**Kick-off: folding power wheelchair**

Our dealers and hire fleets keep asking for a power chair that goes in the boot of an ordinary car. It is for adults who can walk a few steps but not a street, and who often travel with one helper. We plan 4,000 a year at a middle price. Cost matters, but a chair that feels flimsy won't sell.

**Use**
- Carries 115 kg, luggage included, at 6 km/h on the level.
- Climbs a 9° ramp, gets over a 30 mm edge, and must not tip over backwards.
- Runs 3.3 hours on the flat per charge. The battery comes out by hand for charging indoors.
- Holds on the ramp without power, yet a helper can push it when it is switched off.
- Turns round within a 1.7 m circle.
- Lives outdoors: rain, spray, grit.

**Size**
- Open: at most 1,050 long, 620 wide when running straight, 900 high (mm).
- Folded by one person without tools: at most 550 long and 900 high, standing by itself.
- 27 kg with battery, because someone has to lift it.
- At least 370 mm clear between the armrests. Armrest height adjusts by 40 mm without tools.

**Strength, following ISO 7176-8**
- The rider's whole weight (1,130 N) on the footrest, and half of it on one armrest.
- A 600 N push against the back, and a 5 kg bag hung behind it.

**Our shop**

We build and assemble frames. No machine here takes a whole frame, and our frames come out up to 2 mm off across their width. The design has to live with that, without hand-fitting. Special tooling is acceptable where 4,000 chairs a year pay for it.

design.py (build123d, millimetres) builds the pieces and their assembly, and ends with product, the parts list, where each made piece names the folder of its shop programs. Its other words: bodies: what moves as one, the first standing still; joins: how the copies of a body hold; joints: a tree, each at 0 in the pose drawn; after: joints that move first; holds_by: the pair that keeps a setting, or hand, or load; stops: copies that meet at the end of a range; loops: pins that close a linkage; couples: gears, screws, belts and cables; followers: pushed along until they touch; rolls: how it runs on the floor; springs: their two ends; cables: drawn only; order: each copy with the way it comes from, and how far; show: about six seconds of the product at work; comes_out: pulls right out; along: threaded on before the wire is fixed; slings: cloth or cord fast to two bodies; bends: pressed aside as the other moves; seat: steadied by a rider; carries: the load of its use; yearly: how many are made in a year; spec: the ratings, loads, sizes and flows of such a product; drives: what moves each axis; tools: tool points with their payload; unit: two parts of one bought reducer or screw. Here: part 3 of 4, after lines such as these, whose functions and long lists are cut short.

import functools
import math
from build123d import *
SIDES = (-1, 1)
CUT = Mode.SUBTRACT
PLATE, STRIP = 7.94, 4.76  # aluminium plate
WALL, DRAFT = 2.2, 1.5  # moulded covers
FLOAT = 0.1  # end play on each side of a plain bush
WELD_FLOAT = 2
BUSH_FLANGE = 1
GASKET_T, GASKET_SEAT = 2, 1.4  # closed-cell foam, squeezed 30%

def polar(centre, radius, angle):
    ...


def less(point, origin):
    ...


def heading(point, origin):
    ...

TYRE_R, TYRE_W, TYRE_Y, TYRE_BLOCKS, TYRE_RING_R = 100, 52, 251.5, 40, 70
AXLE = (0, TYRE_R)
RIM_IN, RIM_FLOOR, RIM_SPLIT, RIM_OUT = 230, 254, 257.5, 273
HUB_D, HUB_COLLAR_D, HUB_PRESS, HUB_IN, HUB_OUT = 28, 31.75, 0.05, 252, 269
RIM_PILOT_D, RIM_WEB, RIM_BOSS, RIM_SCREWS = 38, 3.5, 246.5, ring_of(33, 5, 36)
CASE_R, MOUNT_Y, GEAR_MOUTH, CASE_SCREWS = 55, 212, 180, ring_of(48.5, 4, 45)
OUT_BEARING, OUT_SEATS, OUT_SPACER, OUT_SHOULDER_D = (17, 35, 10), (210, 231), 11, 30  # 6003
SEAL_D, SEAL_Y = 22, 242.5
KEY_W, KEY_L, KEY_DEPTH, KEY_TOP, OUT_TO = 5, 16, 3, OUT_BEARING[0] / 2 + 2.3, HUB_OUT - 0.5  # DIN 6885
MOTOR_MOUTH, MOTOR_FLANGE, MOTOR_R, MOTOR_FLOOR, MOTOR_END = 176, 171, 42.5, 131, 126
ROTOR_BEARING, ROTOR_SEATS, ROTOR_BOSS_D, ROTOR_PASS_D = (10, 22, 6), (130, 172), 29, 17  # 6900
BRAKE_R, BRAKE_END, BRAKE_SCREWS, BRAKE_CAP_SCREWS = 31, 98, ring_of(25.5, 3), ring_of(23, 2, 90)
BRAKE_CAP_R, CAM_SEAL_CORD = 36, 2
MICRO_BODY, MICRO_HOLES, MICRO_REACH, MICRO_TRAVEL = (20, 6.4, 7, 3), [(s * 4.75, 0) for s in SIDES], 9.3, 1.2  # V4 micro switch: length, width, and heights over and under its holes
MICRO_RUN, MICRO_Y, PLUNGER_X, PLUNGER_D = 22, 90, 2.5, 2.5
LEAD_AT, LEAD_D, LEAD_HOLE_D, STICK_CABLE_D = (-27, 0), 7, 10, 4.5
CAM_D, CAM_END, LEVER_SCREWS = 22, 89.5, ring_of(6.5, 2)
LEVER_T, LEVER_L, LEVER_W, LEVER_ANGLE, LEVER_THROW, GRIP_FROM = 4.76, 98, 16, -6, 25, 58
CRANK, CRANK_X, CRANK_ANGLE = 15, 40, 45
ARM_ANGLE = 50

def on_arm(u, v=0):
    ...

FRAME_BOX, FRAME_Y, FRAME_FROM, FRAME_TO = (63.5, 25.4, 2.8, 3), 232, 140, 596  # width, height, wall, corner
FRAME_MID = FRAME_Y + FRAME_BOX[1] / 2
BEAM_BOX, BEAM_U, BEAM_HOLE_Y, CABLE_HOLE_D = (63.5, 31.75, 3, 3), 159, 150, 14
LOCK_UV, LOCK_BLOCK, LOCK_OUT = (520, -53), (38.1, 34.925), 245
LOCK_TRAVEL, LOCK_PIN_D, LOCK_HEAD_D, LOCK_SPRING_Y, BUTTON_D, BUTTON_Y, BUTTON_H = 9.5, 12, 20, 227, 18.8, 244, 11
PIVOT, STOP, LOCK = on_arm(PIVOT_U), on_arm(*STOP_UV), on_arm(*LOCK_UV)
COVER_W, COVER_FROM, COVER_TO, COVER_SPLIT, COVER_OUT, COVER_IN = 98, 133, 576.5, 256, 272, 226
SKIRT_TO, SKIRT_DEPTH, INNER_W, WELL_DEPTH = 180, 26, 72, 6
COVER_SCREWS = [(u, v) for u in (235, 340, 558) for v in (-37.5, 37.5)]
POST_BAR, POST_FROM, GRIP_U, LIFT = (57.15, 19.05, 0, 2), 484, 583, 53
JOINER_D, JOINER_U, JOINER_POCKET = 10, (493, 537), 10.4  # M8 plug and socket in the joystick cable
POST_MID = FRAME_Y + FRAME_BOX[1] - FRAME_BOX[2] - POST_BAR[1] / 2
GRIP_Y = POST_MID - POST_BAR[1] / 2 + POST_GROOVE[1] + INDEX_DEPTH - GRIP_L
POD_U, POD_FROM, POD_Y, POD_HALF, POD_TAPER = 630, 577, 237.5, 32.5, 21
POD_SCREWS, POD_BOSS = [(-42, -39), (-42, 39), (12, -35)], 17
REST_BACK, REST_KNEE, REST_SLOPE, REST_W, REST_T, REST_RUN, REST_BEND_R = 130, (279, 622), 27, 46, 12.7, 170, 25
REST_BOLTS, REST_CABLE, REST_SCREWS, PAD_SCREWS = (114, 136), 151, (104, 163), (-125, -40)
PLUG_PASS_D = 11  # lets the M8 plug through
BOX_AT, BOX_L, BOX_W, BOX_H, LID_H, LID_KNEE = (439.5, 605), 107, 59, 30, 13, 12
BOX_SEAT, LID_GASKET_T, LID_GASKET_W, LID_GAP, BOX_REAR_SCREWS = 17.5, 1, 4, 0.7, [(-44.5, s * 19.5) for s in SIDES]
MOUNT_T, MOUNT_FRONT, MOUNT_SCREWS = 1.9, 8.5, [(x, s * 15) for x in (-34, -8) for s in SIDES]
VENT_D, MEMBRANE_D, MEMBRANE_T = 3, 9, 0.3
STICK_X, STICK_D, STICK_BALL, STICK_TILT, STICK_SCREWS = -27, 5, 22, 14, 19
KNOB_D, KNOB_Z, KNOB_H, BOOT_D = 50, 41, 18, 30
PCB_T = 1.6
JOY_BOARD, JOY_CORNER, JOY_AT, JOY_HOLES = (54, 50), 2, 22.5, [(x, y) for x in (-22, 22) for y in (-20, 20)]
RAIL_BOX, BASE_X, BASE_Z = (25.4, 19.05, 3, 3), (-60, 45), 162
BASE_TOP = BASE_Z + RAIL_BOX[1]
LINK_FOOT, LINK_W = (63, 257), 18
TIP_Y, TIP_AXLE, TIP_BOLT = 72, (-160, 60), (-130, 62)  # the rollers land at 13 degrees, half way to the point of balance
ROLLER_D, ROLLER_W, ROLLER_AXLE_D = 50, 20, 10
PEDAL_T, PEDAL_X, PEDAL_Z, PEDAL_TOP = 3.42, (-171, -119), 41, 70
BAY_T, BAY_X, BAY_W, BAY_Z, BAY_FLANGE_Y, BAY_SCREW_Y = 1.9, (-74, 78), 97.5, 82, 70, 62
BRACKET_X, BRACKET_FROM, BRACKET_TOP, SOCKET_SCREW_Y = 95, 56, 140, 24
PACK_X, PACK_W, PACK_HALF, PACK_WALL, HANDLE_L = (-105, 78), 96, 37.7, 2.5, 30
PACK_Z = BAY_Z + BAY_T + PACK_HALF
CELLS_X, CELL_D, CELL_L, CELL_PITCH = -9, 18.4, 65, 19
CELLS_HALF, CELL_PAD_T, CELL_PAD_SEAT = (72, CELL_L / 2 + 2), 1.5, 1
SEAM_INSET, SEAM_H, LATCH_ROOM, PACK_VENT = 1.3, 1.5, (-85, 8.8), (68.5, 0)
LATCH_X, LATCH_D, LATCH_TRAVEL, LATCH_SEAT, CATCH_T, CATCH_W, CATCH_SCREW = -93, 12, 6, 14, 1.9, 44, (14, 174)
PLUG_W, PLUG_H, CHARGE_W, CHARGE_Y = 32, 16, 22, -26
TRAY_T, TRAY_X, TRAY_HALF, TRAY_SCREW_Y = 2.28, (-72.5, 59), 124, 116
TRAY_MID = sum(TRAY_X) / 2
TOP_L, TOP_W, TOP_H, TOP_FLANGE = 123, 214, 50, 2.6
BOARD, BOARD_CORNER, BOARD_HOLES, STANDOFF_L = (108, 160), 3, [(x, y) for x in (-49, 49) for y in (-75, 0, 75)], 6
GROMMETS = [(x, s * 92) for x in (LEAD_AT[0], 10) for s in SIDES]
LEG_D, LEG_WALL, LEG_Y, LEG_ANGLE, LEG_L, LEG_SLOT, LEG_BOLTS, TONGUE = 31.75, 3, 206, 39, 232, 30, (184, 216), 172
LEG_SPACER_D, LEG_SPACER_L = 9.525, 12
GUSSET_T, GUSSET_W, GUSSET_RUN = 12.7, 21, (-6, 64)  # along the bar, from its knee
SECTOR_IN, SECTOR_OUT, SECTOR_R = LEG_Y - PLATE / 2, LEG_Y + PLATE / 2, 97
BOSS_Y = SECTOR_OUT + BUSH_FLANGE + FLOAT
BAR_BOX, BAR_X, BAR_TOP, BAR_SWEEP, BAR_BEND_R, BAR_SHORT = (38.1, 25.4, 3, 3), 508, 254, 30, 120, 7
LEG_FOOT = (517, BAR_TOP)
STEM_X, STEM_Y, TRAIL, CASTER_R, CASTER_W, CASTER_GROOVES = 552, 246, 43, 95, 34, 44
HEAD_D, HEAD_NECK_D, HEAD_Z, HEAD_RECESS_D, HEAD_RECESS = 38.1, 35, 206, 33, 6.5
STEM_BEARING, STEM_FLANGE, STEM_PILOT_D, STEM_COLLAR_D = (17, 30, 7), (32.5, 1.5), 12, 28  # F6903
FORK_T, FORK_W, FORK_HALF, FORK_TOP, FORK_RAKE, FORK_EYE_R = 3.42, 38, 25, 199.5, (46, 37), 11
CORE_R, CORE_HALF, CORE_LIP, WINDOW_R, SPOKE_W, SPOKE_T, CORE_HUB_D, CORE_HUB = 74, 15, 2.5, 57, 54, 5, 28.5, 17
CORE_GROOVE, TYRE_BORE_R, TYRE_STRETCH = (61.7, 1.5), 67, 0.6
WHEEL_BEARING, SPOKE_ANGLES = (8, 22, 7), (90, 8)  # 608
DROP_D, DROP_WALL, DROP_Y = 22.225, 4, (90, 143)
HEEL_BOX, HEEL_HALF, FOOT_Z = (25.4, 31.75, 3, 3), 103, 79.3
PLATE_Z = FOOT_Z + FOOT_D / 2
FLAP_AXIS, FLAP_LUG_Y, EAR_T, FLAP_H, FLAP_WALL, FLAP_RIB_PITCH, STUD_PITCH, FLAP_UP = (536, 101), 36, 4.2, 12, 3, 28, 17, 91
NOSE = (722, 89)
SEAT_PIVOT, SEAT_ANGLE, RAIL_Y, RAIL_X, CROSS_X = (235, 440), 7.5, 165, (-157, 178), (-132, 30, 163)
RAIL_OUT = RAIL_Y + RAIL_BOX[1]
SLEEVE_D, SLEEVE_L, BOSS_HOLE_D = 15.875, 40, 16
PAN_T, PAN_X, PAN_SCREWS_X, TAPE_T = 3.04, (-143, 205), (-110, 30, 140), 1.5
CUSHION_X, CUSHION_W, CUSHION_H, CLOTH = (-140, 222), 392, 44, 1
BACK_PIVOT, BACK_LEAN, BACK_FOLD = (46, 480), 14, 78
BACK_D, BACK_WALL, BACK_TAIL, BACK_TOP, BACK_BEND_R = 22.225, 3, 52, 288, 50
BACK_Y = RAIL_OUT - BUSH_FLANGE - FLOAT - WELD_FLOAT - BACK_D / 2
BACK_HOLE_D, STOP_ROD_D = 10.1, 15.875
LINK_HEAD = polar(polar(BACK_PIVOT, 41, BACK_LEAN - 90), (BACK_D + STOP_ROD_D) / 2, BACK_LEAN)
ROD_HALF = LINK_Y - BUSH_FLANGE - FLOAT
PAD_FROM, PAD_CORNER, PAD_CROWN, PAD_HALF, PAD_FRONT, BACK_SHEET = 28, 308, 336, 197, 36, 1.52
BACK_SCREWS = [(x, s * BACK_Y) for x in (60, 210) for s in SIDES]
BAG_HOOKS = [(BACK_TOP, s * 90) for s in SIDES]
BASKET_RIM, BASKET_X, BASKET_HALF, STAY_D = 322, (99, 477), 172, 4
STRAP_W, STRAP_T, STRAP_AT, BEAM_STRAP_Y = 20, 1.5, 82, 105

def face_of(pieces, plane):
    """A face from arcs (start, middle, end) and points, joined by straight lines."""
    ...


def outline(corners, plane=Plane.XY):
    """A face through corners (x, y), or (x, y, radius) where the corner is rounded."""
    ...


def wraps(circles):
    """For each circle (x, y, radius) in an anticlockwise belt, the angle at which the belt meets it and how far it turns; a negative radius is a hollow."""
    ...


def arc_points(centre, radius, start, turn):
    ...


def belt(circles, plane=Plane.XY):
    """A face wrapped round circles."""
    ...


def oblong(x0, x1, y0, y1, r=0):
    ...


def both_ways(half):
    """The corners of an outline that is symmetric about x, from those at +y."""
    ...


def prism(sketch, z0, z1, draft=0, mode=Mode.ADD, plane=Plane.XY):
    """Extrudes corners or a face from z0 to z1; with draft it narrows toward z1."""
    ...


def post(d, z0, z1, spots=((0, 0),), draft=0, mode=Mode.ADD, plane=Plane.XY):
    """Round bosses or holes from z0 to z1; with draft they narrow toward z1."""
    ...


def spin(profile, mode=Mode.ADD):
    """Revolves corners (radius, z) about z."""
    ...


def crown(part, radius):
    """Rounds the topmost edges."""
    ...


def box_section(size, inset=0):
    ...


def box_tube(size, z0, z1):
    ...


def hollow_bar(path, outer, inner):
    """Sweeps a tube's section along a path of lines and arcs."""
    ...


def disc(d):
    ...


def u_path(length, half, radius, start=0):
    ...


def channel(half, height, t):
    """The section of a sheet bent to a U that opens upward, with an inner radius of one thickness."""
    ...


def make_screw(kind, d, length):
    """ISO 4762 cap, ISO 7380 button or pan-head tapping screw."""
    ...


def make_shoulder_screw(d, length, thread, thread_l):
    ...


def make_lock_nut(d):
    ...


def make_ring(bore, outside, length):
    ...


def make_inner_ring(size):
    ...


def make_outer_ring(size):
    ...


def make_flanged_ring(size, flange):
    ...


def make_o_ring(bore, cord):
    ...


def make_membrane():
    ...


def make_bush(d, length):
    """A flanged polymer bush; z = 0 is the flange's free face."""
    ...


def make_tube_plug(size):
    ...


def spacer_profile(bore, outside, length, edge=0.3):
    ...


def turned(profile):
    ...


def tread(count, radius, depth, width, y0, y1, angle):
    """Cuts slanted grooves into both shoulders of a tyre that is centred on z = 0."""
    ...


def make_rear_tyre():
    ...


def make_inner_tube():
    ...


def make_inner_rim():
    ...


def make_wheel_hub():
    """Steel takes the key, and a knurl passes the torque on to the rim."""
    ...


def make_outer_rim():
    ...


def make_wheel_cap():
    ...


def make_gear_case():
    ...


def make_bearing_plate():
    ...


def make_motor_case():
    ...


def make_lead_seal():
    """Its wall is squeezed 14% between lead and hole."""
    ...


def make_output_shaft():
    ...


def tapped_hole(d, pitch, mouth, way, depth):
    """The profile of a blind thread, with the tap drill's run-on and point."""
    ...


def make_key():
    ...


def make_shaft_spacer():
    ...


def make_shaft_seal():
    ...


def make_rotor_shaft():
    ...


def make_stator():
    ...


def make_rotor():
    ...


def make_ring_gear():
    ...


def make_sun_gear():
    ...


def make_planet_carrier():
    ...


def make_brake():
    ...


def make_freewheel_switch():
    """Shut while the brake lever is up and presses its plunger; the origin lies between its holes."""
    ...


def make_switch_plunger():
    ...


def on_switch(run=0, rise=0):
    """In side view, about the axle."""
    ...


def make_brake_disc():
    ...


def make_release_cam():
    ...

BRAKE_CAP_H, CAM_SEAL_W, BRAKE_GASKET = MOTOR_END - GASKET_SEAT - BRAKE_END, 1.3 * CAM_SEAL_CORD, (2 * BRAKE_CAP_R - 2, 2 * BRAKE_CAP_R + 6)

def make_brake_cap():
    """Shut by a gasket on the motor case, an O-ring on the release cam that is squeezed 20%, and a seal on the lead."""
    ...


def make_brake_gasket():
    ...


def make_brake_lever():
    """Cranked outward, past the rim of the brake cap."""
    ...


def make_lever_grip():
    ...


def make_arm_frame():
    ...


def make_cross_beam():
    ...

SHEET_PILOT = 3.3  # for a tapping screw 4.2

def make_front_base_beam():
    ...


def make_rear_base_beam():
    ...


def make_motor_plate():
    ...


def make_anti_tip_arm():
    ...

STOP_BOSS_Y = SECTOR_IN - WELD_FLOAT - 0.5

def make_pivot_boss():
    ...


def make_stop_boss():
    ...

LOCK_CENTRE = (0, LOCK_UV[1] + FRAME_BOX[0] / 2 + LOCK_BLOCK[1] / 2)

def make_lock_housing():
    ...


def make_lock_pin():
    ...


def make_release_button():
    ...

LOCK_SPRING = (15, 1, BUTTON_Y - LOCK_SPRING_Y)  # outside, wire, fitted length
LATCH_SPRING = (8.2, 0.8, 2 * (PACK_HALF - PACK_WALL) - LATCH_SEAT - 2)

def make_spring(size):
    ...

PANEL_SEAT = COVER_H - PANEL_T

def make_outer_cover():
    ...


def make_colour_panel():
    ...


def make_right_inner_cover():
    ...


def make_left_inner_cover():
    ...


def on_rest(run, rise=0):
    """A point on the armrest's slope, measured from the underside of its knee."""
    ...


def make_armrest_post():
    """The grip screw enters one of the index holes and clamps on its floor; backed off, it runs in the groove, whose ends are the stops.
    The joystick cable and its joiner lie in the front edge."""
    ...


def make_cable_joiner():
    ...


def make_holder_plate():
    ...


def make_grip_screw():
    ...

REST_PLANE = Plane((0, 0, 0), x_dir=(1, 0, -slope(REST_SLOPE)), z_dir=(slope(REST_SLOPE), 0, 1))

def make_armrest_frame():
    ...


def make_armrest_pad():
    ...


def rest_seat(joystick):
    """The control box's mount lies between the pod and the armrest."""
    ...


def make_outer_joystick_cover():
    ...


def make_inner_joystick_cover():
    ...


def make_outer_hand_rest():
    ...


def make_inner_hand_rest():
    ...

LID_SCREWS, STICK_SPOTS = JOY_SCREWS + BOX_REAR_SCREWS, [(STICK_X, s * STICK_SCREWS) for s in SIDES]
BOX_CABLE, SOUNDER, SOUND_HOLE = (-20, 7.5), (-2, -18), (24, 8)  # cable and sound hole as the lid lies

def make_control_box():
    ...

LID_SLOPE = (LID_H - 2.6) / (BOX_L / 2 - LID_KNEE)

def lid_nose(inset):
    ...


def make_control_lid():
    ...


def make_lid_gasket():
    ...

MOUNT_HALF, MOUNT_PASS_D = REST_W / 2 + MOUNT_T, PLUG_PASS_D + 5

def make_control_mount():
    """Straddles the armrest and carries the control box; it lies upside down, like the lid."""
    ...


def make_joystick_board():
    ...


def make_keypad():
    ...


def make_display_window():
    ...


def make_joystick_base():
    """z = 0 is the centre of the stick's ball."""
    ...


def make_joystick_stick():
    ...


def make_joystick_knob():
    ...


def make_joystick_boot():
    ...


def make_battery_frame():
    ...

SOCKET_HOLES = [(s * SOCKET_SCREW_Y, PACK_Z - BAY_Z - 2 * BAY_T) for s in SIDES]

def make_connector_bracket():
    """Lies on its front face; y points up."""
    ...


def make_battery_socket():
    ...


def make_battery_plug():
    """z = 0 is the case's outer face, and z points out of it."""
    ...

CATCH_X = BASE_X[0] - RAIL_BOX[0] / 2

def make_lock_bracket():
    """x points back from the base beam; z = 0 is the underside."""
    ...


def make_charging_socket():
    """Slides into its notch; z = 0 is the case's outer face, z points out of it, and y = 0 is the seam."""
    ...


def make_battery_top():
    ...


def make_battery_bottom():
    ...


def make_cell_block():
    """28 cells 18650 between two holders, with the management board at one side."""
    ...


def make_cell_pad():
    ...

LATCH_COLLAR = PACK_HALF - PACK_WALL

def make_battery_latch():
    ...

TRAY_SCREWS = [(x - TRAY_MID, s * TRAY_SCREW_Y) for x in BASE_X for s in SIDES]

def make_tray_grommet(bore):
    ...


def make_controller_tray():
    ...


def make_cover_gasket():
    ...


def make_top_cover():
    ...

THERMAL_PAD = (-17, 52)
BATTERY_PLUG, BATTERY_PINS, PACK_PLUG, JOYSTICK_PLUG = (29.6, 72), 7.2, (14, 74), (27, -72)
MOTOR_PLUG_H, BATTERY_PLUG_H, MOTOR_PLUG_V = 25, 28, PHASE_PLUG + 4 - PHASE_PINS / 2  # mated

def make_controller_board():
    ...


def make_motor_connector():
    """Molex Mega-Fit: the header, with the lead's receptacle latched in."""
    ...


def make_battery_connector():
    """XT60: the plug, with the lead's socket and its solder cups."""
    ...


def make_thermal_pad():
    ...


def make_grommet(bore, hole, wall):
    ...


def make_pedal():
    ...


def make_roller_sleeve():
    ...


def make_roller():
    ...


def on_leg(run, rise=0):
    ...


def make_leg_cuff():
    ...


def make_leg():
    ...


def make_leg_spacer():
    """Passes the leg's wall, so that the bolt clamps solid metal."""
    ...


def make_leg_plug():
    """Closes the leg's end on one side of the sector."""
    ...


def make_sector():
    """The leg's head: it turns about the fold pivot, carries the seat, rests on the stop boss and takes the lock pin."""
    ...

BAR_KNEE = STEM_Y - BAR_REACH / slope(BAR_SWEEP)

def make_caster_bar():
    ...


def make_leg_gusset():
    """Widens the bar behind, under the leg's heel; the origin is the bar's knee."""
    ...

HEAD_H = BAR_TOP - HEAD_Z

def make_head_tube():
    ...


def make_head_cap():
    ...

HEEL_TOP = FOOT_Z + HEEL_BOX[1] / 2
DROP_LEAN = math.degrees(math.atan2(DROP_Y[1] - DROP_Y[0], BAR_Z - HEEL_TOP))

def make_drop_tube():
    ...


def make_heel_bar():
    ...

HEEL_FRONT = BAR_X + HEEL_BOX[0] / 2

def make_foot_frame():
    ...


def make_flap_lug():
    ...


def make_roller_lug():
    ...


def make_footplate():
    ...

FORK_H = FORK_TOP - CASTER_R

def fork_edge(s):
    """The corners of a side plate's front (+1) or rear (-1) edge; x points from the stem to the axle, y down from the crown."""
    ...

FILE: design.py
def make_fork():
    """Lies on its crown."""
    with BuildPart() as fork:
        prism(channel(FORK_HALF, FORK_H + FORK_EYE_R + 1, FORK_T), -FORK_W, TRAIL + FORK_W, plane=Plane.YZ)
        prism(fork_edge(1) + fork_edge(-1)[::-1], -FORK_HALF, FORK_HALF, mode=Mode.INTERSECT, plane=Plane.XZ)
        post(STEM_PILOT_D + 0.2, 0, FORK_T, mode=CUT)
        post(8.4, -FORK_HALF, FORK_HALF, [(TRAIL, FORK_H)], mode=CUT, plane=Plane.XZ)
    return fork.part


STEM_FOOT, STEM_FROM, STEM_TO = FORK_TOP - HEAD_Z, -STEM_FLANGE[1], HEAD_H - HEAD_RECESS + STEM_FLANGE[1]  # the last two: the bearings' outer faces
STEM_TOP, STEM_R = STEM_TO - 0.4, STEM_BEARING[0] / 2
STEM = [(0, STEM_FOOT - FORK_T - 1), (STEM_PILOT_D / 2 - 0.5, STEM_FOOT - FORK_T - 1), (STEM_PILOT_D / 2, STEM_FOOT - FORK_T - 0.5), (STEM_PILOT_D / 2, STEM_FOOT), (STEM_COLLAR_D / 2, STEM_FOOT),
        (STEM_COLLAR_D / 2, STEM_FROM - 1), (STEM_R + 1.8, STEM_FROM - 1), (STEM_R + 1.8, STEM_FROM), (STEM_R, STEM_FROM), (STEM_R, STEM_TOP - 0.5), (STEM_R - 0.5, STEM_TOP), (0, STEM_TOP)]
STEM_SPACER = spacer_profile(STEM_BEARING[0] + 0.2, 20.637, STEM_TO - STEM_FROM - 2 * STEM_BEARING[2])
AXLE_SPACER = spacer_profile(WHEEL_BEARING[0] + 0.2, 12, 2 * (CORE_HUB - WHEEL_BEARING[2]))
FORK_SPACER = spacer_profile(WHEEL_BEARING[0] + 0.2, 12, FORK_HALF - FORK_T - CORE_HUB)


def make_caster_stem():
    with BuildPart() as stem:
        spin(STEM)
        spin(tapped_hole(8, 1.25, STEM_TOP, -1, 16), mode=CUT)
    return stem.part


def make_stem_spacer():
    return turned(STEM_SPACER)


def make_axle_spacer():
    return turned(AXLE_SPACER)


def make_fork_spacer():
    return turned(FORK_SPACER)


def wheel_window(s):
    edge = SPOKE_W / 2
    chord = math.sqrt(WINDOW_R ** 2 - edge ** 2)
    face = face_of([[Vector(s * chord, s * edge), Vector(0, s * WINDOW_R), Vector(-s * chord, s * edge)]], Plane.XY)
    return face.fillet_2d(2.5, face.vertices())


CORE_FLANGE, WHEEL_SEAT_R = CORE_HALF - CORE_LIP, WHEEL_BEARING[1] / 2 - 0.04


def wheel_seat(stock=0):
    floor = CORE_HUB - WHEEL_BEARING[2]
    return [(WHEEL_SEAT_R + 0.4, CORE_HUB), (WHEEL_SEAT_R - stock / 2, CORE_HUB - 0.6), (WHEEL_SEAT_R - stock, floor + stock), (WHEEL_SEAT_R - 1, floor + stock)]


def wheel_core(stock):
    """With stock: as moulded."""
    hub = CORE_HUB_D / 2
    with BuildPart() as wheel:
        spin([(WHEEL_SEAT_R - 1.1, 0), (CORE_GROOVE[0], 0), CORE_GROOVE, (CORE_R, CORE_FLANGE), (CORE_R, CORE_HALF, 0.9), (CORE_R - 3, CORE_HALF, 3), (WINDOW_R, SPOKE_T / 2, 1), (hub + 0.2, SPOKE_T / 2, 1),
              (hub, CORE_HUB, 1), *wheel_seat(stock)])
        for s in SIDES:
            prism(wheel_window(s), CORE_HALF, 0, DRAFT, CUT)
        mirror(about=Plane.XY)
    return wheel.part


def make_caster_wheel():
    """One moulding: a hub with both bearing seats, a flat spoke, and a rim with a V groove for the tyre."""
    return wheel_core(0)


def make_front_tyre():
    """Its bore is smaller than the rim, over whose flange it is stretched."""
    half, (root, root_half) = CASTER_W / 2, CORE_GROOVE
    foot = root_half + (CORE_FLANGE - root_half) * (TYRE_BORE_R - root) / (CORE_R - root)
    seat = [(r - TYRE_STRETCH, z) for r, z in ((TYRE_BORE_R, foot), (CORE_R, CORE_FLANGE), (CORE_R, CORE_HALF))]
    side = [*seat, (CORE_R + 3, half, 3), (CASTER_R - 5, half, 9), (CASTER_R, 5, 14), (CASTER_R, 0.8), (CASTER_R - 1.5, 0.6)]
    with BuildPart() as tyre:
        spin(side + [(c[0], -c[1], *c[2:]) for c in side[::-1]])
        tread(CASTER_GROOVES, CASTER_R, 4, 1.8, 3, 14, 35)
    return tyre.part


# Seat and back; the seat's x runs along its rails from the seat pivot

def on_seat(run, rise=0):
    return polar(polar(SEAT_PIVOT, run, SEAT_ANGLE), rise, SEAT_ANGLE + 90)


def make_seat_rail():
    """x is the seat's up."""
    with BuildPart() as rail:
        box_tube(RAIL_BOX, *RAIL_X)
        post(BOSS_HOLE_D, -RAIL_BOX[1], RAIL_BOX[1], mode=CUT, plane=Plane.XZ)
        post(SHEET_PILOT, 0, RAIL_BOX[0], [(0, x) for x in PAN_SCREWS_X], mode=CUT, plane=Plane.YZ)
    return rail.part


def make_seat_cross_tube():
    with BuildPart() as tube:
        box_tube(RAIL_BOX, -RAIL_Y, RAIL_Y)
    return tube.part


SEAT_SLEEVE = spacer_profile(12, SLEEVE_D, SLEEVE_L)


def make_seat_sleeve():
    return turned(SEAT_SLEEVE)


def make_hinge_plate():
    top = RAIL_BOX[0] / 2 - 2
    circles = [(*on_seat(-85, 4 - top), 4), (*on_seat(-85, top - 4), 4), (*on_seat(-138, top + 6), -6), (*LINK_HEAD, 15), (*BACK_PIVOT, 14), (*on_seat(-160, 10), 20)]
    with BuildPart() as plate:
        prism(belt([less(c, BACK_PIVOT) for c in circles]), 0, STRIP)
        post(12, 0, STRIP, mode=CUT)
        post(STOP_ROD_D + 0.2, 0, STRIP, [less(LINK_HEAD, BACK_PIVOT)], mode=CUT)
    return plate.part


def make_stop_rod():
    with BuildPart() as rod:
        post(STOP_ROD_D, -ROD_HALF, ROD_HALF)
        for s in SIDES:
            spin(tapped_hole(8, 1.25, s * ROD_HALF, -s, 12), mode=CUT)
    return rod.part


LINK_L = math.dist(LINK_FOOT, LINK_HEAD)


def make_seat_link():
    with BuildPart() as link:
        prism(oblong(0, LINK_L, -LINK_W / 2, LINK_W / 2), 0, STRIP)
        post(23, 0, STRIP, [(0, 0), (LINK_L, 0)])
        post(12, 0, STRIP, [(0, 0), (LINK_L, 0)], mode=CUT)
    return link.part


PAN_SCREWS = [(x, s * (RAIL_Y + RAIL_BOX[1] / 2)) for x in PAN_SCREWS_X for s in SIDES]


def make_seat_pan():
    with BuildPart() as pan:
        prism([(PAN_X[0], -RAIL_OUT + 0.5, 5), (PAN_X[1], -RAIL_OUT + 0.5, 25), (PAN_X[1], RAIL_OUT - 0.5, 25), (PAN_X[0], RAIL_OUT - 0.5, 5)], 0, PAN_T)
        post(4.8, 0, PAN_T, PAN_SCREWS, mode=CUT)
        post(30, 0, PAN_T, [(x, y) for x in (-95, 130) for y in (-50, 50)], mode=CUT)
    return pan.part


TAPE_Y = 120


def make_tape():
    with BuildPart() as tape:
        prism(oblong(-125, 185, -25, 25), 0, TAPE_T)
    return tape.part


def cushion_plan(inset):
    return oblong(CUSHION_X[0] + inset, CUSHION_X[1] - inset, inset - CUSHION_W / 2, CUSHION_W / 2 - inset, 45 - inset)


ZIP = oblong(CUSHION_X[0] + 6, CUSHION_X[0] + 12, -145, 145)


def make_cushion_base():
    with BuildPart() as base:
        prism(cushion_plan(0), 0, CLOTH)
        prism(ZIP, 0, CLOTH, mode=CUT)
    return base.part


def make_zip():
    with BuildPart() as fastener:
        prism(ZIP, 0, CLOTH)
    return fastener.part

def cushion_body(inset):
    with BuildPart() as body:
        prism(cushion_plan(inset), 0, CUSHION_H - inset, 3)
        crown(body, 24 - inset)
    return body.part


def make_seat_foam():
    return cushion_body(CLOTH)


def make_seat_cover():
    with BuildPart() as cover:
        add(cushion_body(0))
        add(cushion_body(CLOTH), mode=CUT)
    return cover.part


def back_path():
    """The back's x runs up its tubes from the hinge, z forward."""
    return u_path(BACK_TOP, BACK_Y, BACK_BEND_R, -BACK_TAIL)


def make_back_frame():
    with BuildPart() as frame:
        hollow_bar(back_path(), disc(BACK_D), disc(BACK_D - 2 * BACK_WALL))
        post(BACK_HOLE_D, -PAD_HALF, PAD_HALF, mode=CUT, plane=Plane.XZ)
        post(SHEET_PILOT, -BACK_D, 0, BACK_SCREWS + BAG_HOOKS, mode=CUT)
    return frame.part


def back_plan(inset):
    half = PAD_HALF - inset
    return both_ways([(PAD_FROM + inset, half, 22 - inset), (PAD_CORNER - inset, half, 45 - inset), (PAD_CROWN - inset, 0, 600 - inset)])


def make_back_panel():
    with BuildPart() as panel:
        prism(back_plan(CLOTH), 0, BACK_SHEET)
        post(4.8, 0, BACK_SHEET, BACK_SCREWS + BAG_HOOKS, mode=CUT)
    return panel.part


def back_pad_body(inset):
    """z = 0 lies on the back panel; the pad thins toward the hinge so that it folds onto the seat."""
    high = PAD_FRONT + BACK_D / 2
    with BuildPart() as body:
        prism(back_plan(inset), 0, high + 1, 3)
        prism([(0, -1), (PAD_CROWN, -1), (PAD_CROWN, high - inset), (170, high - inset, 250 - inset), (0, high - 22 - inset)], -PAD_HALF, PAD_HALF, mode=Mode.INTERSECT, plane=Plane.XZ)
        front = [f for f in body.faces() if f.normal_at().Z > 0.7]
        fillet([e for f in front for e in f.edges() if sum(e in g.edges() for g in front) == 1], 13 - inset)
    return body.part


def back_grooves():
    r = BACK_D / 2
    path = back_path()
    with BuildPart() as grooves:
        sweep(Plane(path @ 0, x_dir=(0, 1, 0), z_dir=(1, 0, 0)) * outline([(-r - 1, 0), (r + 1, 0), (r + 0.2, 2 * r + 0.2, r - 0.5), (-r - 0.2, 2 * r + 0.2, r - 0.5)]), path)
    return grooves.part


def make_back_foam():
    with BuildPart() as foam:
        add(back_pad_body(CLOTH))
        add(back_grooves(), mode=CUT)
    return foam.part


def make_back_cover():
    with BuildPart() as cover:
        add(back_pad_body(0))
        prism(back_plan(0), -BACK_SHEET, 0)
        add(back_pad_body(CLOTH), mode=CUT)
        prism(back_plan(CLOTH), -BACK_SHEET, 0, mode=CUT)
        split(bisect_by=Plane.YZ.offset(PAD_FROM + 6), keep=Keep.TOP)  # open below, where the tubes enter
    return cover.part


BUTTONHOLES = [(10, BACK_SCREWS), (14, BAG_HOOKS)]


def make_back_cloth():
    """Makes a sleeve of the cover, which is buttoned over the bag hooks."""
    with BuildPart() as cloth:
        prism(back_plan(0), 0, CLOTH)
        for d, spots in BUTTONHOLES:
            post(d, 0, CLOTH, spots, mode=CUT)
    return cloth.part


HOOK_H, HOOK_FOOT = 15, 2.5
BAG_HOOK = [(12, 0), (11.9, 1.6, 1), (6.7, 5.5, 2), (6.4, HOOK_H), (2.35, HOOK_H), (2.4, HOOK_H - HOOK_FOOT), (4.3, HOOK_H - HOOK_FOOT), (4.5, 4.2, 1), (10, 0)]


def make_bag_hook():
    return turned(BAG_HOOK)


def make_round_plug():
    bore = BACK_D / 2 - BACK_WALL + 0.04
    return turned([(0, 2.5), (BACK_D / 2, 2.5, 1.5), (BACK_D / 2, 0), (bore, 0), (bore, -8), (bore - 1.5, -8), (bore - 1.5, 0), (0, 0)])


# Basket, in side view: a band whose ends are hemmed round two stays, sewn between two side panels

BASKET_SEAT, HEM = BEAM_U + BEAM_BOX[1] / 2 + STRAP_T, 270
STAYS, HEM_R = [(x, BASKET_RIM) for x in BASKET_X], STAY_D / 2 + 0.1 + CLOTH
BASKET_BENDS = [(*STAYS[0], HEM_R), (*on_arm(BASKET_SEAT + 40, 12), 40), (*on_arm(BASKET_SEAT + 80, -150), 80), (315, 175, 58), (385, 183, 36), (*STAYS[1], HEM_R)]


def band_wraps():
    (start, turn), *middle, (last, _) = wraps(BASKET_BENDS)
    return [(start + turn - HEM, HEM), *middle, (last, HEM)]


def make_basket():
    outside, inside = ([arc_points(bend, bend[2] - inset, *wrap) for bend, wrap in zip(BASKET_BENDS, band_wraps())] for inset in (0, CLOTH))
    with BuildPart() as band:
        prism(face_of(outside + [arc[::-1] for arc in inside[::-1]], Plane.XY), -BASKET_HALF, BASKET_HALF)
    return band.part


BASKET_SIDE = [(*polar(bend, bend[2] / math.cos(math.radians(turn / 2)), start + turn / 2), bend[2]) for bend, (start, turn) in zip(BASKET_BENDS, wraps(BASKET_BENDS))]


def make_basket_side():
    with BuildPart() as panel:
        prism(BASKET_SIDE, 0, CLOTH)
    return panel.part


def make_basket_stay():
    with BuildPart() as stay:
        post(STAY_D, -BASKET_HALF, BASKET_HALF)
    return stay.part


def make_leg_strap():
    """A loop round the leg, whose tail points along y to the basket."""
    with BuildPart() as strap:
        post(LEG_D + 2 * STRAP_T, -STRAP_W / 2, STRAP_W / 2)
        prism(oblong(-STRAP_T, STRAP_T, 0, LEG_Y - BASKET_HALF - CLOTH), -STRAP_W / 2, STRAP_W / 2)
        post(LEG_D, -STRAP_W / 2, STRAP_W / 2, mode=CUT)
    return strap.part


def make_beam_strap():
    with BuildPart() as strap:
        prism(box_section(BEAM_BOX, -STRAP_T), -STRAP_W / 2, STRAP_W / 2)
        prism(box_section(BEAM_BOX), -STRAP_W / 2, STRAP_W / 2, mode=CUT)
    return strap.part


# Places

def side(s, at, y, angle=0):
    """On side s, with z pointing outward."""
    return Pos(at[0], s * y, at[1]) * Rot(0, -angle, 0) * Rot(-90 * s, 0, 0)


def inward(s, at, y, angle=0):
    return Pos(at[0], s * y, at[1]) * Rot(0, -angle, 0) * Rot(90 * s, 0, 0)


def upright(s, at, y, thickness, angle=0):
    """A plate that is drawn in side view, with its inner face at y."""
    return Pos(at[0], y + thickness if s > 0 else -y, at[1]) * Rot(0, -angle, 0) * Rot(90, 0, 0)


def way(angle):
    x, z = polar((0, 0), 1, angle)
    return [x, 0, z]


def along(at, y, angle):
    """A tube that rises at an angle in side view."""
    return Plane((at[0], y, at[1]), x_dir=way(angle + 90), z_dir=way(angle)).location


def spot(at, y):
    return [at[0], y, at[1]]


def off_axle(at):
    return less(at, (0, -TYRE_R))


def spread(places, spots, z=0, over=False):
    """Places for screws at spots of a plane; over turns them upside down."""
    return [place * Pos(*at, z) * Rot(180 * over, 0, 0) for place in places for at in spots]


CASTER_AXLE = (STEM_X + TRAIL, CASTER_R)
DRIVES = [side(s, AXLE, 0) for s in SIDES]
LEVERS = [side(s, AXLE, CAM_END - LEVER_T, LEVER_ANGLE) for s in SIDES]
SWITCHES = [upright(s, off_axle(on_switch()), MICRO_Y - MICRO_BODY[1], MICRO_BODY[1], LEVER_ANGLE) for s in SIDES]
COVERS = [side(s, AXLE, COVER_SPLIT, ARM_ANGLE) for s in SIDES]
CABLE_BUSHES = [inward(s, on_arm(BEAM_U), FRAME_Y + FRAME_BOX[2] + BUSH_FLANGE) for s in SIDES] + [along(on_arm(BEAM_U - BEAM_BOX[1] / 2 - BUSH_FLANGE), s * BEAM_HOLE_Y, ARM_ANGLE) for s in SIDES]
RESTS = [Pos(*spot(REST_KNEE, s * POD_Y)) for s in SIDES]
POD_OUT, POD_IN = ([place(s, on_arm(POD_U), POD_Y, ARM_ANGLE) for s in SIDES] for place in (side, inward))
BOX = Pos(*spot(BOX_AT, -POD_Y))
LID = BOX * Rot(180, 0, 0)
STEMS = [Pos(STEM_X, s * STEM_Y, HEAD_Z) for s in SIDES]
STEM_BEARINGS = spread(STEMS, [(0, 0)], STEM_FROM) + spread(STEMS, [(0, 0)], STEM_TO, True)
CASTERS = [side(s, CASTER_AXLE, STEM_Y, angle) for s, angle in zip(SIDES, SPOKE_ANGLES)]
PACK, TRAY, FLIP = Pos(0, 0, PACK_Z), Pos(TRAY_MID, 0, BASE_TOP), Rot(180, 0, 0)
BRACKET = Plane((BRACKET_X + BAY_T, 0, BAY_Z + 2 * BAY_T), x_dir=(0, -1, 0), z_dir=(-1, 0, 0)).location
SEAT = Pos(*spot(SEAT_PIVOT, 0)) * Rot(0, -SEAT_ANGLE, 0)
PAN = SEAT * Pos(0, 0, RAIL_BOX[0] / 2)
BACK = Plane(spot(BACK_PIVOT, 0), x_dir=way(90 + BACK_LEAN), z_dir=way(BACK_LEAN)).location
BACK_PAD = BACK * Pos(0, 0, -BACK_D / 2)
LINK_ANGLE = heading(LINK_HEAD, LINK_FOOT)
SMALL_BUSH, BIG_BUSH, WASHER = 6, 9, 1.6
SLEEVE_OUT = SECTOR_IN - FLOAT - BUSH_FLANGE
BACK_NUT_Y, SET_BACK = BACK_Y - BACK_D / 2, {-1: 0, 1: WELD_FLOAT}
TIP_OUT, NOSE_LUG_Y = TIP_Y + PLATE, (ROLLER_W + 1) / 2
LINK_SHOULDER, FOLD_SHOULDER, SEAT_SHOULDER, FLAP_SHOULDER = SMALL_BUSH + 2 * FLOAT, BIG_BUSH + 2 * FLOAT, SLEEVE_L + 2 * (BUSH_FLANGE + FLOAT), 4.8
LONG_FOLD_SHOULDER, LONG_SEAT_SHOULDER, BACK_SHOULDER = FOLD_SHOULDER + 2 * WELD_FLOAT, SEAT_SHOULDER + 2 * WELD_FLOAT, round(LINK_SHOULDER + WELD_FLOAT + BACK_D, 1)

if __name__ == "__main__":
    make = functools.cache(lambda function, *sizes: function(*sizes))
    assembly = Compound(children=[
        side(-1, on_arm(BEAM_U), 0, ARM_ANGLE - 90) * make_cross_beam(),  # Cross beam-1
        *[along(AXLE, s * FRAME_MID, ARM_ANGLE) * make(make_arm_frame) for s in SIDES],  # Arm frame
        *[upright(s, AXLE, MOUNT_Y, PLATE) * make(make_motor_plate) for s in SIDES],  # Motor plate
        side(-1, (BASE_X[0], BASE_Z + RAIL_BOX[1] / 2), 0) * make_rear_base_beam(),  # Rear base beam-1
        side(-1, (BASE_X[1], BASE_Z + RAIL_BOX[1] / 2), 0) * make_front_base_beam(),  # Front base beam-1
        *[upright(s, AXLE, TIP_Y, PLATE) * make(make_anti_tip_arm) for s in SIDES],  # Anti-tip arm
        *[side(s, PIVOT, BOSS_Y + SET_BACK[s]) * make(make_pivot_boss) for s in SIDES],  # Pivot boss
        *[side(s, STOP, STOP_BOSS_Y) * make(make_stop_boss) for s in SIDES],  # Stop boss
        side(-1, on_arm(LOCK_UV[0], LOCK_UV[1] - LOCK_CENTRE[1]), 0, ARM_ANGLE) * make_lock_housing(),  # Lock housing-1
        side(-1, LOCK, 0) * make_lock_pin(),  # Lock pin-1
        side(-1, LOCK, LOCK_SPRING_Y) * make_spring(LOCK_SPRING),  # Lock spring-1
        side(-1, LOCK, BUTTON_Y) * make_release_button(),  # Release button-1

        *[at * make(make_gear_case) for at in DRIVES],  # Gear case
        *[at * make(make_inner_ring, OUT_BEARING) for z in OUT_SEATS for at in spread(DRIVES, [(0, 0)], z)],  # Output bearing inner ring
        *[at * make(make_outer_ring, OUT_BEARING) for z in OUT_SEATS for at in spread(DRIVES, [(0, 0)], z)],  # Output bearing outer ring
        *[at * make(make_output_shaft) for at in DRIVES],  # Output shaft
        *[at * make(make_shaft_spacer) for z in OUT_SEATS for at in spread(DRIVES, [(0, 0)], z + OUT_BEARING[2])],  # Shaft spacer
        *[at * Pos(0, 0, SEAL_Y) * make(make_shaft_seal) for at in DRIVES],  # Shaft seal
        *[at * make(make_ring_gear) for at in DRIVES],  # Reducer ring gear
        *[at * make(make_planet_carrier) for at in DRIVES],  # Reducer planet carrier
        *[at * make(make_sun_gear) for at in DRIVES],  # Reducer sun gear
        *[at * make(make_bearing_plate) for at in DRIVES],  # Bearing plate
        *[at * make(make_inner_ring, ROTOR_BEARING) for z in ROTOR_SEATS for at in spread(DRIVES, [(0, 0)], z)],  # Rotor bearing inner ring
        *[at * make(make_outer_ring, ROTOR_BEARING) for z in ROTOR_SEATS for at in spread(DRIVES, [(0, 0)], z)],  # Rotor bearing outer ring
        *[at * make(make_rotor_shaft) for at in DRIVES],  # Rotor shaft
        *[at * make(make_rotor) for at in DRIVES],  # Motor rotor
        *[at * make(make_stator) for at in DRIVES],  # Motor stator
        *[at * make(make_motor_case) for at in DRIVES],  # Motor case
        *[at * make(make_lead_seal) for at in spread(DRIVES, [LEAD_AT]) + spread(DRIVES, [LEAD_AT], MOTOR_FLOOR + BRAKE_END - WALL, True)],  # Lead seal
        *[at * make(make_screw, "cap", 6, 20) for at in spread(DRIVES, CASE_SCREWS, MOTOR_FLANGE, True)],  # Case screw
        *[at * make(make_brake) for at in DRIVES],  # Brake
        *[at * make(make_brake_disc) for at in DRIVES],  # Brake disc
        *[side(s, AXLE, 0, LEVER_ANGLE) * make(make_release_cam) for s in SIDES],  # Brake release cam
        *[at * make(make_screw, "cap", 4, 25) for at in spread(DRIVES, BRAKE_SCREWS, MOTOR_END - 20, True)],  # Brake screw
        *[at * Pos(0, 0, MOTOR_END - GASKET_T) * make(make_brake_gasket) for at in DRIVES],  # Brake gasket
        *[at * Pos(0, 0, BRAKE_END - CAM_SEAL_W / 2) * make(make_o_ring, CAM_D, CAM_SEAL_CORD) for at in DRIVES],  # Cam seal
        *[inward(s, AXLE, BRAKE_END + BRAKE_CAP_H) * make(make_brake_cap) for s in SIDES],  # Brake cap
        *[at * make(make_screw, "button", 3, 6) for at in spread(DRIVES, BRAKE_CAP_SCREWS, BRAKE_END - WALL, True)],  # Brake cap screw
        *[at * make(make_brake_lever) for at in LEVERS],  # Brake lever
        *[at * Pos(0, 0, CRANK) * make(make_lever_grip) for at in LEVERS],  # Lever grip
        *[at * make(make_screw, "button", 4, 10) for at in spread(LEVERS, LEVER_SCREWS, 0, True)],  # Lever screw
        *[at * make(make_freewheel_switch) for at in SWITCHES],  # Freewheel switch
        *[at * make(make_switch_plunger) for at in SWITCHES],  # Switch plunger
        *[inward(s, off_axle(on_switch(*at)), MICRO_Y - MICRO_BODY[1]) * make(make_screw, "tapping", 2.2, 13) for s in SIDES for at in MICRO_HOLES],  # Switch screw
        *[at * make(make_screw, "button", 6, 20) for at in spread(DRIVES, CASE_SCREWS, MOUNT_Y + PLATE)],  # Drive screw

        *[at * Pos(OUT_BEARING[0] / 2 - KEY_DEPTH, 0, OUT_TO) * make(make_key) for at in DRIVES],  # Wheel key
        *[at * make(make_wheel_hub) for at in DRIVES],  # Wheel hub
        *[at * make(make_inner_rim) for at in DRIVES],  # Inner rim
        *[at * make(make_outer_rim) for at in DRIVES],  # Outer rim
        *[at * Pos(0, 0, TYRE_Y) * make(make_rear_tyre) for at in DRIVES],  # Rear tyre
        *[at * Pos(0, 0, TYRE_Y) * make(make_inner_tube) for at in DRIVES],  # Inner tube
        *[at * make(make_screw, "button", 6, 12) for at in spread(DRIVES, RIM_SCREWS, RIM_SPLIT + RIM_WEB)],  # Rim screw
        *[at * Pos(0, 0, HUB_OUT) * make(make_ring, 6.4, 35, 2) for at in DRIVES],  # Hub washer
        *[at * Pos(0, 0, HUB_OUT + 2) * make(make_screw, "button", 6, 16) for at in DRIVES],  # Hub screw
        *[at * make(make_wheel_cap) for at in DRIVES],  # Wheel cap

        Pos(0, 0, BAY_Z) * make_battery_frame(),  # Battery frame-1
        BRACKET * make_connector_bracket(),  # Connector bracket-1
        BRACKET * Pos(0, SOCKET_HOLES[0][1], BAY_T) * make_battery_socket(),  # Battery socket-1
        *[at * make(make_screw, "button", 4, 10) for at in spread([BRACKET], SOCKET_HOLES, 0, True)],  # Socket screw
        *[Pos(x, s * BAY_SCREW_Y, BASE_Z - BAY_T) * FLIP * make(make_screw, "tapping", 4.2, 13) for x in BASE_X for s in SIDES],  # Battery frame screw
        Pos(CATCH_X, 0, BASE_Z - CATCH_T) * Rot(0, 0, 180) * make_lock_bracket(),  # Battery lock bracket-1
        *[Pos(CATCH_X - CATCH_T, s * CATCH_SCREW[0], CATCH_SCREW[1]) * Rot(0, -90, 0) * make(make_screw, "tapping", 4.2, 13) for s in SIDES],  # Lock bracket screw
        PACK * FLIP * make_battery_bottom(),  # Battery bottom-1
        PACK * make_battery_top(),  # Battery top-1
        PACK * Pos(CELLS_X, 0, 0) * make_cell_block(),  # Cell block-1
        *[PACK * turn * Pos(CELLS_X, 0, LATCH_COLLAR - CELL_PAD_T) * make(make_cell_pad) for turn in (FLIP, Pos())],  # Cell pad
        PACK * Pos(*PACK_VENT, -LATCH_COLLAR) * make(make_membrane),  # Battery vent-1
        PACK * Plane.YZ.offset(PACK_X[1]).location * make_battery_plug(),  # Battery plug-1
        PACK * Plane((PACK_X[0], CHARGE_Y, 0), x_dir=(0, -1, 0), z_dir=(-1, 0, 0)).location * make_charging_socket(),  # Charging socket-1
        PACK * Pos(LATCH_X, 0, 0) * make_battery_latch(),  # Battery latch-1
        PACK * Pos(LATCH_X, 0, LATCH_SEAT - LATCH_COLLAR) * make_spring(LATCH_SPRING),  # Latch spring-1
        TRAY * make_controller_tray(),  # Controller tray-1
        *[at * make(make_ring, 3, 4.2, STANDOFF_L) for at in spread([TRAY], BOARD_HOLES)],  # Standoff
        *[Pos(*GROMMETS[k], BASE_TOP) * make(make_tray_grommet, LEAD_D) for k in (0, 1, 3)],  # Grommet
        Pos(*GROMMETS[2], BASE_TOP) * make_tray_grommet(STICK_CABLE_D),  # Joystick cable grommet-1
        *[at * make(make_bush, CABLE_HOLE_D - 2, SMALL_BUSH) for at in CABLE_BUSHES],  # Cable bush
        *[TRAY * Pos(THERMAL_PAD[0], s * THERMAL_PAD[1], TRAY_T) * make(make_thermal_pad) for s in SIDES],  # Thermal pad
        TRAY * Pos(0, 0, STANDOFF_L) * make_controller_board(),  # Motor controller board-1
        *[TRAY * Pos(THERMAL_PAD[0], s * MOTOR_PLUG_V, STANDOFF_L + PCB_T) * Rot(0, 0, 90 - 90 * s) * make(make_motor_connector) for s in SIDES],  # Motor connector
        TRAY * Pos(*BATTERY_PLUG, STANDOFF_L + PCB_T) * make_battery_connector(),  # Battery connector-1
        *[at * make(make_screw, "button", 3, 6) for at in spread([TRAY], BOARD_HOLES, STANDOFF_L + PCB_T)],  # Board screw
        TRAY * Pos(0, 0, TRAY_T) * make_cover_gasket(),  # Cover gasket-1
        TRAY * Pos(0, 0, TRAY_T + GASKET_SEAT) * make_top_cover(),  # Top cover-1
        *[at * make(make_screw, "tapping", 4.2, 13) for at in spread([TRAY], TRAY_SCREWS, TRAY_T + GASKET_SEAT + TOP_FLANGE)],  # Top cover screw
        Pos(0, 0, PEDAL_Z) * make_pedal(),  # Pedal-1
        *[side(s, TIP_AXLE, TIP_OUT + NOSE_LUG_Y) * make(make_roller) for s in SIDES],  # Anti-tip roller
        *[at * make(make_roller_sleeve) for at in (side(-1, TIP_AXLE, TIP_OUT), side(1, TIP_AXLE, TIP_OUT), side(1, NOSE, -NOSE_LUG_Y))],  # Roller sleeve
        *[side(s, TIP_AXLE, TIP_OUT + 2 * NOSE_LUG_Y) * make(make_ring, 6.4, 12, WASHER) for s in SIDES],  # Roller washer
        *[side(s, TIP_AXLE, TIP_OUT + 2 * NOSE_LUG_Y + WASHER) * make(make_screw, "button", 6, 45) for s in SIDES],  # Anti-tip bolt
        *[side(s, TIP_BOLT, TIP_OUT) * make(make_screw, "button", 6, 20) for s in SIDES],  # Pedal bolt
        *[inward(s, at, TIP_Y - PEDAL_T) * make(make_lock_nut, 6) for at in (TIP_AXLE, TIP_BOLT) for s in SIDES],  # Pedal nut

        inward(-1, AXLE, COVER_SPLIT, ARM_ANGLE) * make_right_inner_cover(),  # Right inner cover-1
        inward(1, AXLE, COVER_SPLIT, ARM_ANGLE) * make_left_inner_cover(),  # Left inner cover-1
        *[at * make(make_outer_cover) for at in COVERS],  # Outer cover
        *[at * make(make_screw, "tapping", 2.9, 13) for at in spread(COVERS, COVER_SCREWS, 2 - WELL_DEPTH)],  # Cover screw
        *[at * Pos(0, 0, PANEL_SEAT) * make(make_colour_panel) for at in COVERS],  # Colour panel
        *[along(AXLE, s * POST_MID, ARM_ANGLE) * make(make_armrest_post) for s in SIDES],  # Armrest post
        along(on_arm(0, (JOINER_POCKET - POST_BAR[0]) / 2), -POST_MID, ARM_ANGLE) * make_cable_joiner(),  # Cable joiner-1
        *[at * make(make_armrest_frame) for at in RESTS],  # Armrest frame
        *[at * REST_PLANE.location * Pos(run, s * (POST_MID - POD_Y), REST_T) * make(make_screw, "button", 8, 25) for s, at in zip(SIDES, RESTS) for run in REST_BOLTS],  # Armrest bolt
        *[at * make(make_armrest_pad) for at in RESTS],  # Armrest pad
        *[at * make(make_screw, "tapping", 2.9, 19) for at in spread(RESTS, [(x, 0) for x in PAD_SCREWS], 0, True)],  # Pad screw
        *[inward(s, on_arm(GRIP_U), FRAME_Y, ARM_ANGLE) * make(make_holder_plate) for s in SIDES],  # Holder plate
        *[inward(s, on_arm(GRIP_U), GRIP_Y) * make(make_grip_screw) for s in SIDES],  # Grip screw
        POD_OUT[0] * make_outer_joystick_cover(),  # Outer joystick cover-1
        POD_IN[0] * make_inner_joystick_cover(),  # Inner joystick cover-1
        POD_OUT[1] * make_outer_hand_rest(),  # Outer hand rest-1
        POD_IN[1] * make_inner_hand_rest(),  # Inner hand rest-1
        *[inward(s, on_rest(run, REST_T / 2), POD_Y - rest_seat(s < 0) - 2) * make(make_screw, "button", 4, 10) for s in SIDES for run in REST_SCREWS],  # Armrest screw
        *[inward(s, on_arm(POD_U + u, v), POD_Y + POD_BOSS - 2) * make(make_screw, "tapping", 2.9, 13) for s in SIDES for u, v in POD_SCREWS],  # Pod screw
        BOX * make_control_box(),  # Control box-1
        LID * make_control_lid(),  # Control lid-1
        BOX * Pos(0, 0, -LID_GAP) * make_lid_gasket(),  # Lid gasket-1
        LID * Pos(*BOX_CABLE, LID_H - WALL) * make_grommet(STICK_CABLE_D, PLUG_PASS_D, WALL),  # Lid grommet-1
        LID * lid_nose(WALL).location * Pos((SOUND_HOLE[0] - LID_KNEE) * math.hypot(1, LID_SLOPE), SOUND_HOLE[1], -MEMBRANE_T) * make(make_membrane),  # Sound membrane-1
        LID * Pos(0, 0, LID_H) * make_control_mount(),  # Control mount-1
        *[at * make(make_screw, "tapping", 2.9, 9.5) for at in spread([LID], MOUNT_SCREWS, LID_H + MOUNT_T)],  # Control box screw
        *[side(-1, on_rest(run, REST_T / 2), POD_Y + MOUNT_HALF) * make(make_screw, "button", 4, 10) for run in REST_SCREWS],  # Mount screw
        BOX * Pos(JOY_AT, 0, BOX_SEAT - PCB_T) * make_joystick_board(),  # Joystick board-1
        BOX * Pos(0, 0, BOX_H - WALL) * make_keypad(),  # Keypad-1
        BOX * Pos(0, 0, BOX_H - 1) * make_display_window(),  # Display window-1
        BOX * Pos(STICK_X, 0, STICK_BALL) * make_joystick_base(),  # Joystick base-1
        BOX * Pos(STICK_X, 0, STICK_BALL) * make_joystick_stick(),  # Joystick stick-1
        BOX * Pos(STICK_X, 0, BOX_H) * make_joystick_boot(),  # Joystick boot-1
        BOX * Pos(STICK_X, 0, KNOB_Z) * make_joystick_knob(),  # Joystick knob-1
        *[at * make(make_screw, "tapping", 2.9, 9.5) for at in spread([BOX], STICK_SPOTS, BOX_SEAT - 2, True)],  # Joystick screw

        *[at * make(make_screw, "tapping", 2.9, 9.5) for at in spread([BOX], LID_SCREWS, BOX_SEAT - PCB_T - 2, True)],  # Lid screw

        Pos(BAR_X, 0, BAR_TOP - BAR_BOX[1] / 2) * make_caster_bar(),  # Caster bar-1
        *[at * make(make_head_tube) for at in STEMS],  # Head tube
        *[Pos(BAR_X, s * BAR_KNEE, BAR_TOP - GUSSET_T * (s > 0)) * Rot(90 - 90 * s, 0, 0) * make(make_leg_gusset) for s in SIDES],  # Leg gusset
        *[along(LEG_FOOT, s * LEG_Y, 180 - LEG_ANGLE) * Rot(0, 0, 180) * make(make_leg) for s in SIDES],  # Leg
        *[along(LEG_FOOT, s * LEG_Y, 180 - LEG_ANGLE) * Rot(0, 0, 180) * make(make_leg_cuff) for s in SIDES],  # Leg cuff
        *[upright(s, PIVOT, SECTOR_IN, PLATE) * make(make_sector) for s in SIDES],  # Leg sector
        *[along(on_leg(LEG_L), s * LEG_Y, 180 - LEG_ANGLE) * Rot(0, 0, turn) * make(make_leg_plug) for turn in (0, 180) for s in SIDES],  # Leg plug
        *[place(s, on_leg(run), y) * make(make_leg_spacer) for place, y in ((side, SECTOR_OUT), (inward, SECTOR_IN)) for s in SIDES for run in LEG_BOLTS],  # Leg spacer
        *[side(s, on_leg(run), SECTOR_OUT + LEG_SPACER_L) * make(make_screw, "button", 6, 40) for s in SIDES for run in LEG_BOLTS],  # Leg bolt
        *[inward(s, on_leg(run), SECTOR_IN - LEG_SPACER_L) * make(make_lock_nut, 6) for s in SIDES for run in LEG_BOLTS],  # Leg nut
        *[Pos(BAR_X, s * DROP_Y[0], HEEL_TOP) * Rot(0, 0, 90 * s) * Rot(0, DROP_LEAN, 0) * make(make_drop_tube) for s in SIDES],  # Drop tube
        side(-1, (BAR_X, FOOT_Z), 0) * make_heel_bar(),  # Heel bar-1
        *[side(s, (BAR_X, FOOT_Z), HEEL_HALF) * make(make_tube_plug, HEEL_BOX) for s in SIDES],  # Heel bar plug
        Pos(HEEL_FRONT, 0, FOOT_Z) * make_foot_frame(),  # Footrest frame-1
        *[upright(s, FLAP_AXIS, FLAP_LUG_Y, PLATE) * make(make_flap_lug) for s in SIDES],  # Footplate lug
        *[upright(s, NOSE, NOSE_LUG_Y, STRIP) * make(make_roller_lug) for s in SIDES],  # Roller lug
        Pos(FLAP_AXIS[0], 0, PLATE_Z) * make_footplate(),  # Footplate-1
        *[side(s, FLAP_AXIS, FLAP_LUG_Y + PLATE + FLAP_SHOULDER) * make(make_shoulder_screw, 8, FLAP_SHOULDER, 6, 8) for s in SIDES],  # Footplate pivot screw
        side(1, NOSE, 0) * make(make_roller),  # Nose roller-1
        side(-1, NOSE, NOSE_LUG_Y + STRIP) * make(make_screw, "button", 6, 40),  # Nose bolt-1
        side(1, NOSE, NOSE_LUG_Y + STRIP) * make(make_lock_nut, 6),  # Nose nut-1
        *[inward(s, PIVOT, BOSS_Y - FLOAT) * make(make_bush, 12, BIG_BUSH) for s in SIDES],  # Fold bush
        inward(-1, PIVOT, BOSS_Y - FOLD_SHOULDER) * make_shoulder_screw(12, FOLD_SHOULDER, 10, 16),  # Fold pivot screw-1
        inward(1, PIVOT, BOSS_Y + WELD_FLOAT - LONG_FOLD_SHOULDER) * make_shoulder_screw(12, LONG_FOLD_SHOULDER, 10, 16),  # Long fold pivot screw-1

        *[at * make(make_inner_ring, STEM_BEARING) for at in STEM_BEARINGS],  # Stem bearing inner ring
        *[at * make(make_flanged_ring, STEM_BEARING, STEM_FLANGE) for at in STEM_BEARINGS],  # Stem bearing outer ring
        *[at * make(make_caster_stem) for at in STEMS],  # Caster stem
        *[at * Pos(0, 0, STEM_FROM + STEM_BEARING[2]) * make(make_stem_spacer) for at in STEMS],  # Stem spacer
        *[at * Pos(0, 0, STEM_TO) * make(make_ring, 8.4, 24, 2) for at in STEMS],  # Stem washer
        *[at * Pos(0, 0, STEM_TO + 2) * make(make_screw, "button", 8, 16) for at in STEMS],  # Stem screw
        *[at * Pos(0, 0, HEAD_H) * make(make_head_cap) for at in STEMS],  # Head cap
        *[at * Pos(0, 0, STEM_FOOT) * FLIP * make(make_fork) for at in STEMS],  # Caster fork
        *[at * make(make_caster_wheel) for at in CASTERS],  # Caster wheel
        *[at * make(make_front_tyre) for at in CASTERS],  # Front tyre
        *[at * turn * Pos(0, 0, CORE_HUB - WHEEL_BEARING[2]) * make(make_inner_ring, WHEEL_BEARING) for turn in (Pos(), FLIP) for at in CASTERS],  # Wheel bearing inner ring
        *[at * turn * Pos(0, 0, CORE_HUB - WHEEL_BEARING[2]) * make(make_outer_ring, WHEEL_BEARING) for turn in (Pos(), FLIP) for at in CASTERS],  # Wheel bearing outer ring
        *[at * Pos(0, 0, WHEEL_BEARING[2] - CORE_HUB) * make(make_axle_spacer) for at in CASTERS],  # Axle spacer
        *[at * turn * Pos(0, 0, CORE_HUB) * make(make_fork_spacer) for turn in (Pos(), FLIP) for at in CASTERS],  # Fork spacer
        *[at * Pos(0, 0, FORK_HALF) * make(make_screw, "button", 8, 60) for at in CASTERS],  # Caster axle
        *[at * FLIP * Pos(0, 0, FORK_HALF) * make(make_lock_nut, 8) for at in CASTERS],  # Axle nut

        *[along(SEAT_PIVOT, s * (RAIL_Y + RAIL_BOX[1] / 2), SEAT_ANGLE) * make(make_seat_rail) for s in SIDES],  # Seat rail
        *[side(-1, on_seat(x), 0, SEAT_ANGLE + 90) * make(make_seat_cross_tube) for x in CROSS_X],  # Seat cross tube
        *[along(on_seat(x), s * (RAIL_Y + RAIL_BOX[1] / 2), SEAT_ANGLE + 180 * (x < 0)) * make(make_tube_plug, RAIL_BOX) for x in RAIL_X for s in SIDES],  # Rail plug
        *[inward(s, SEAT_PIVOT, SLEEVE_OUT - SET_BACK[s]) * make(make_seat_sleeve) for s in SIDES],  # Seat sleeve
        *[upright(s, BACK_PIVOT, RAIL_OUT, STRIP) * make(make_hinge_plate) for s in SIDES],  # Back hinge plate
        side(-1, LINK_HEAD, 0) * make_stop_rod(),  # Back stop rod-1
        *[place(s, SEAT_PIVOT, y - SET_BACK[s]) * make(make_bush, 10, SMALL_BUSH) for place, y in ((inward, SECTOR_IN - FLOAT), (side, SLEEVE_OUT - SLEEVE_L - BUSH_FLANGE)) for s in SIDES],  # Seat bush
        inward(-1, SEAT_PIVOT, SECTOR_IN - SEAT_SHOULDER) * make_shoulder_screw(10, SEAT_SHOULDER, 8, 8),  # Seat pivot screw-1
        inward(1, SEAT_PIVOT, SECTOR_IN - LONG_SEAT_SHOULDER) * make_shoulder_screw(10, LONG_SEAT_SHOULDER, 8, 8),  # Long seat pivot screw-1
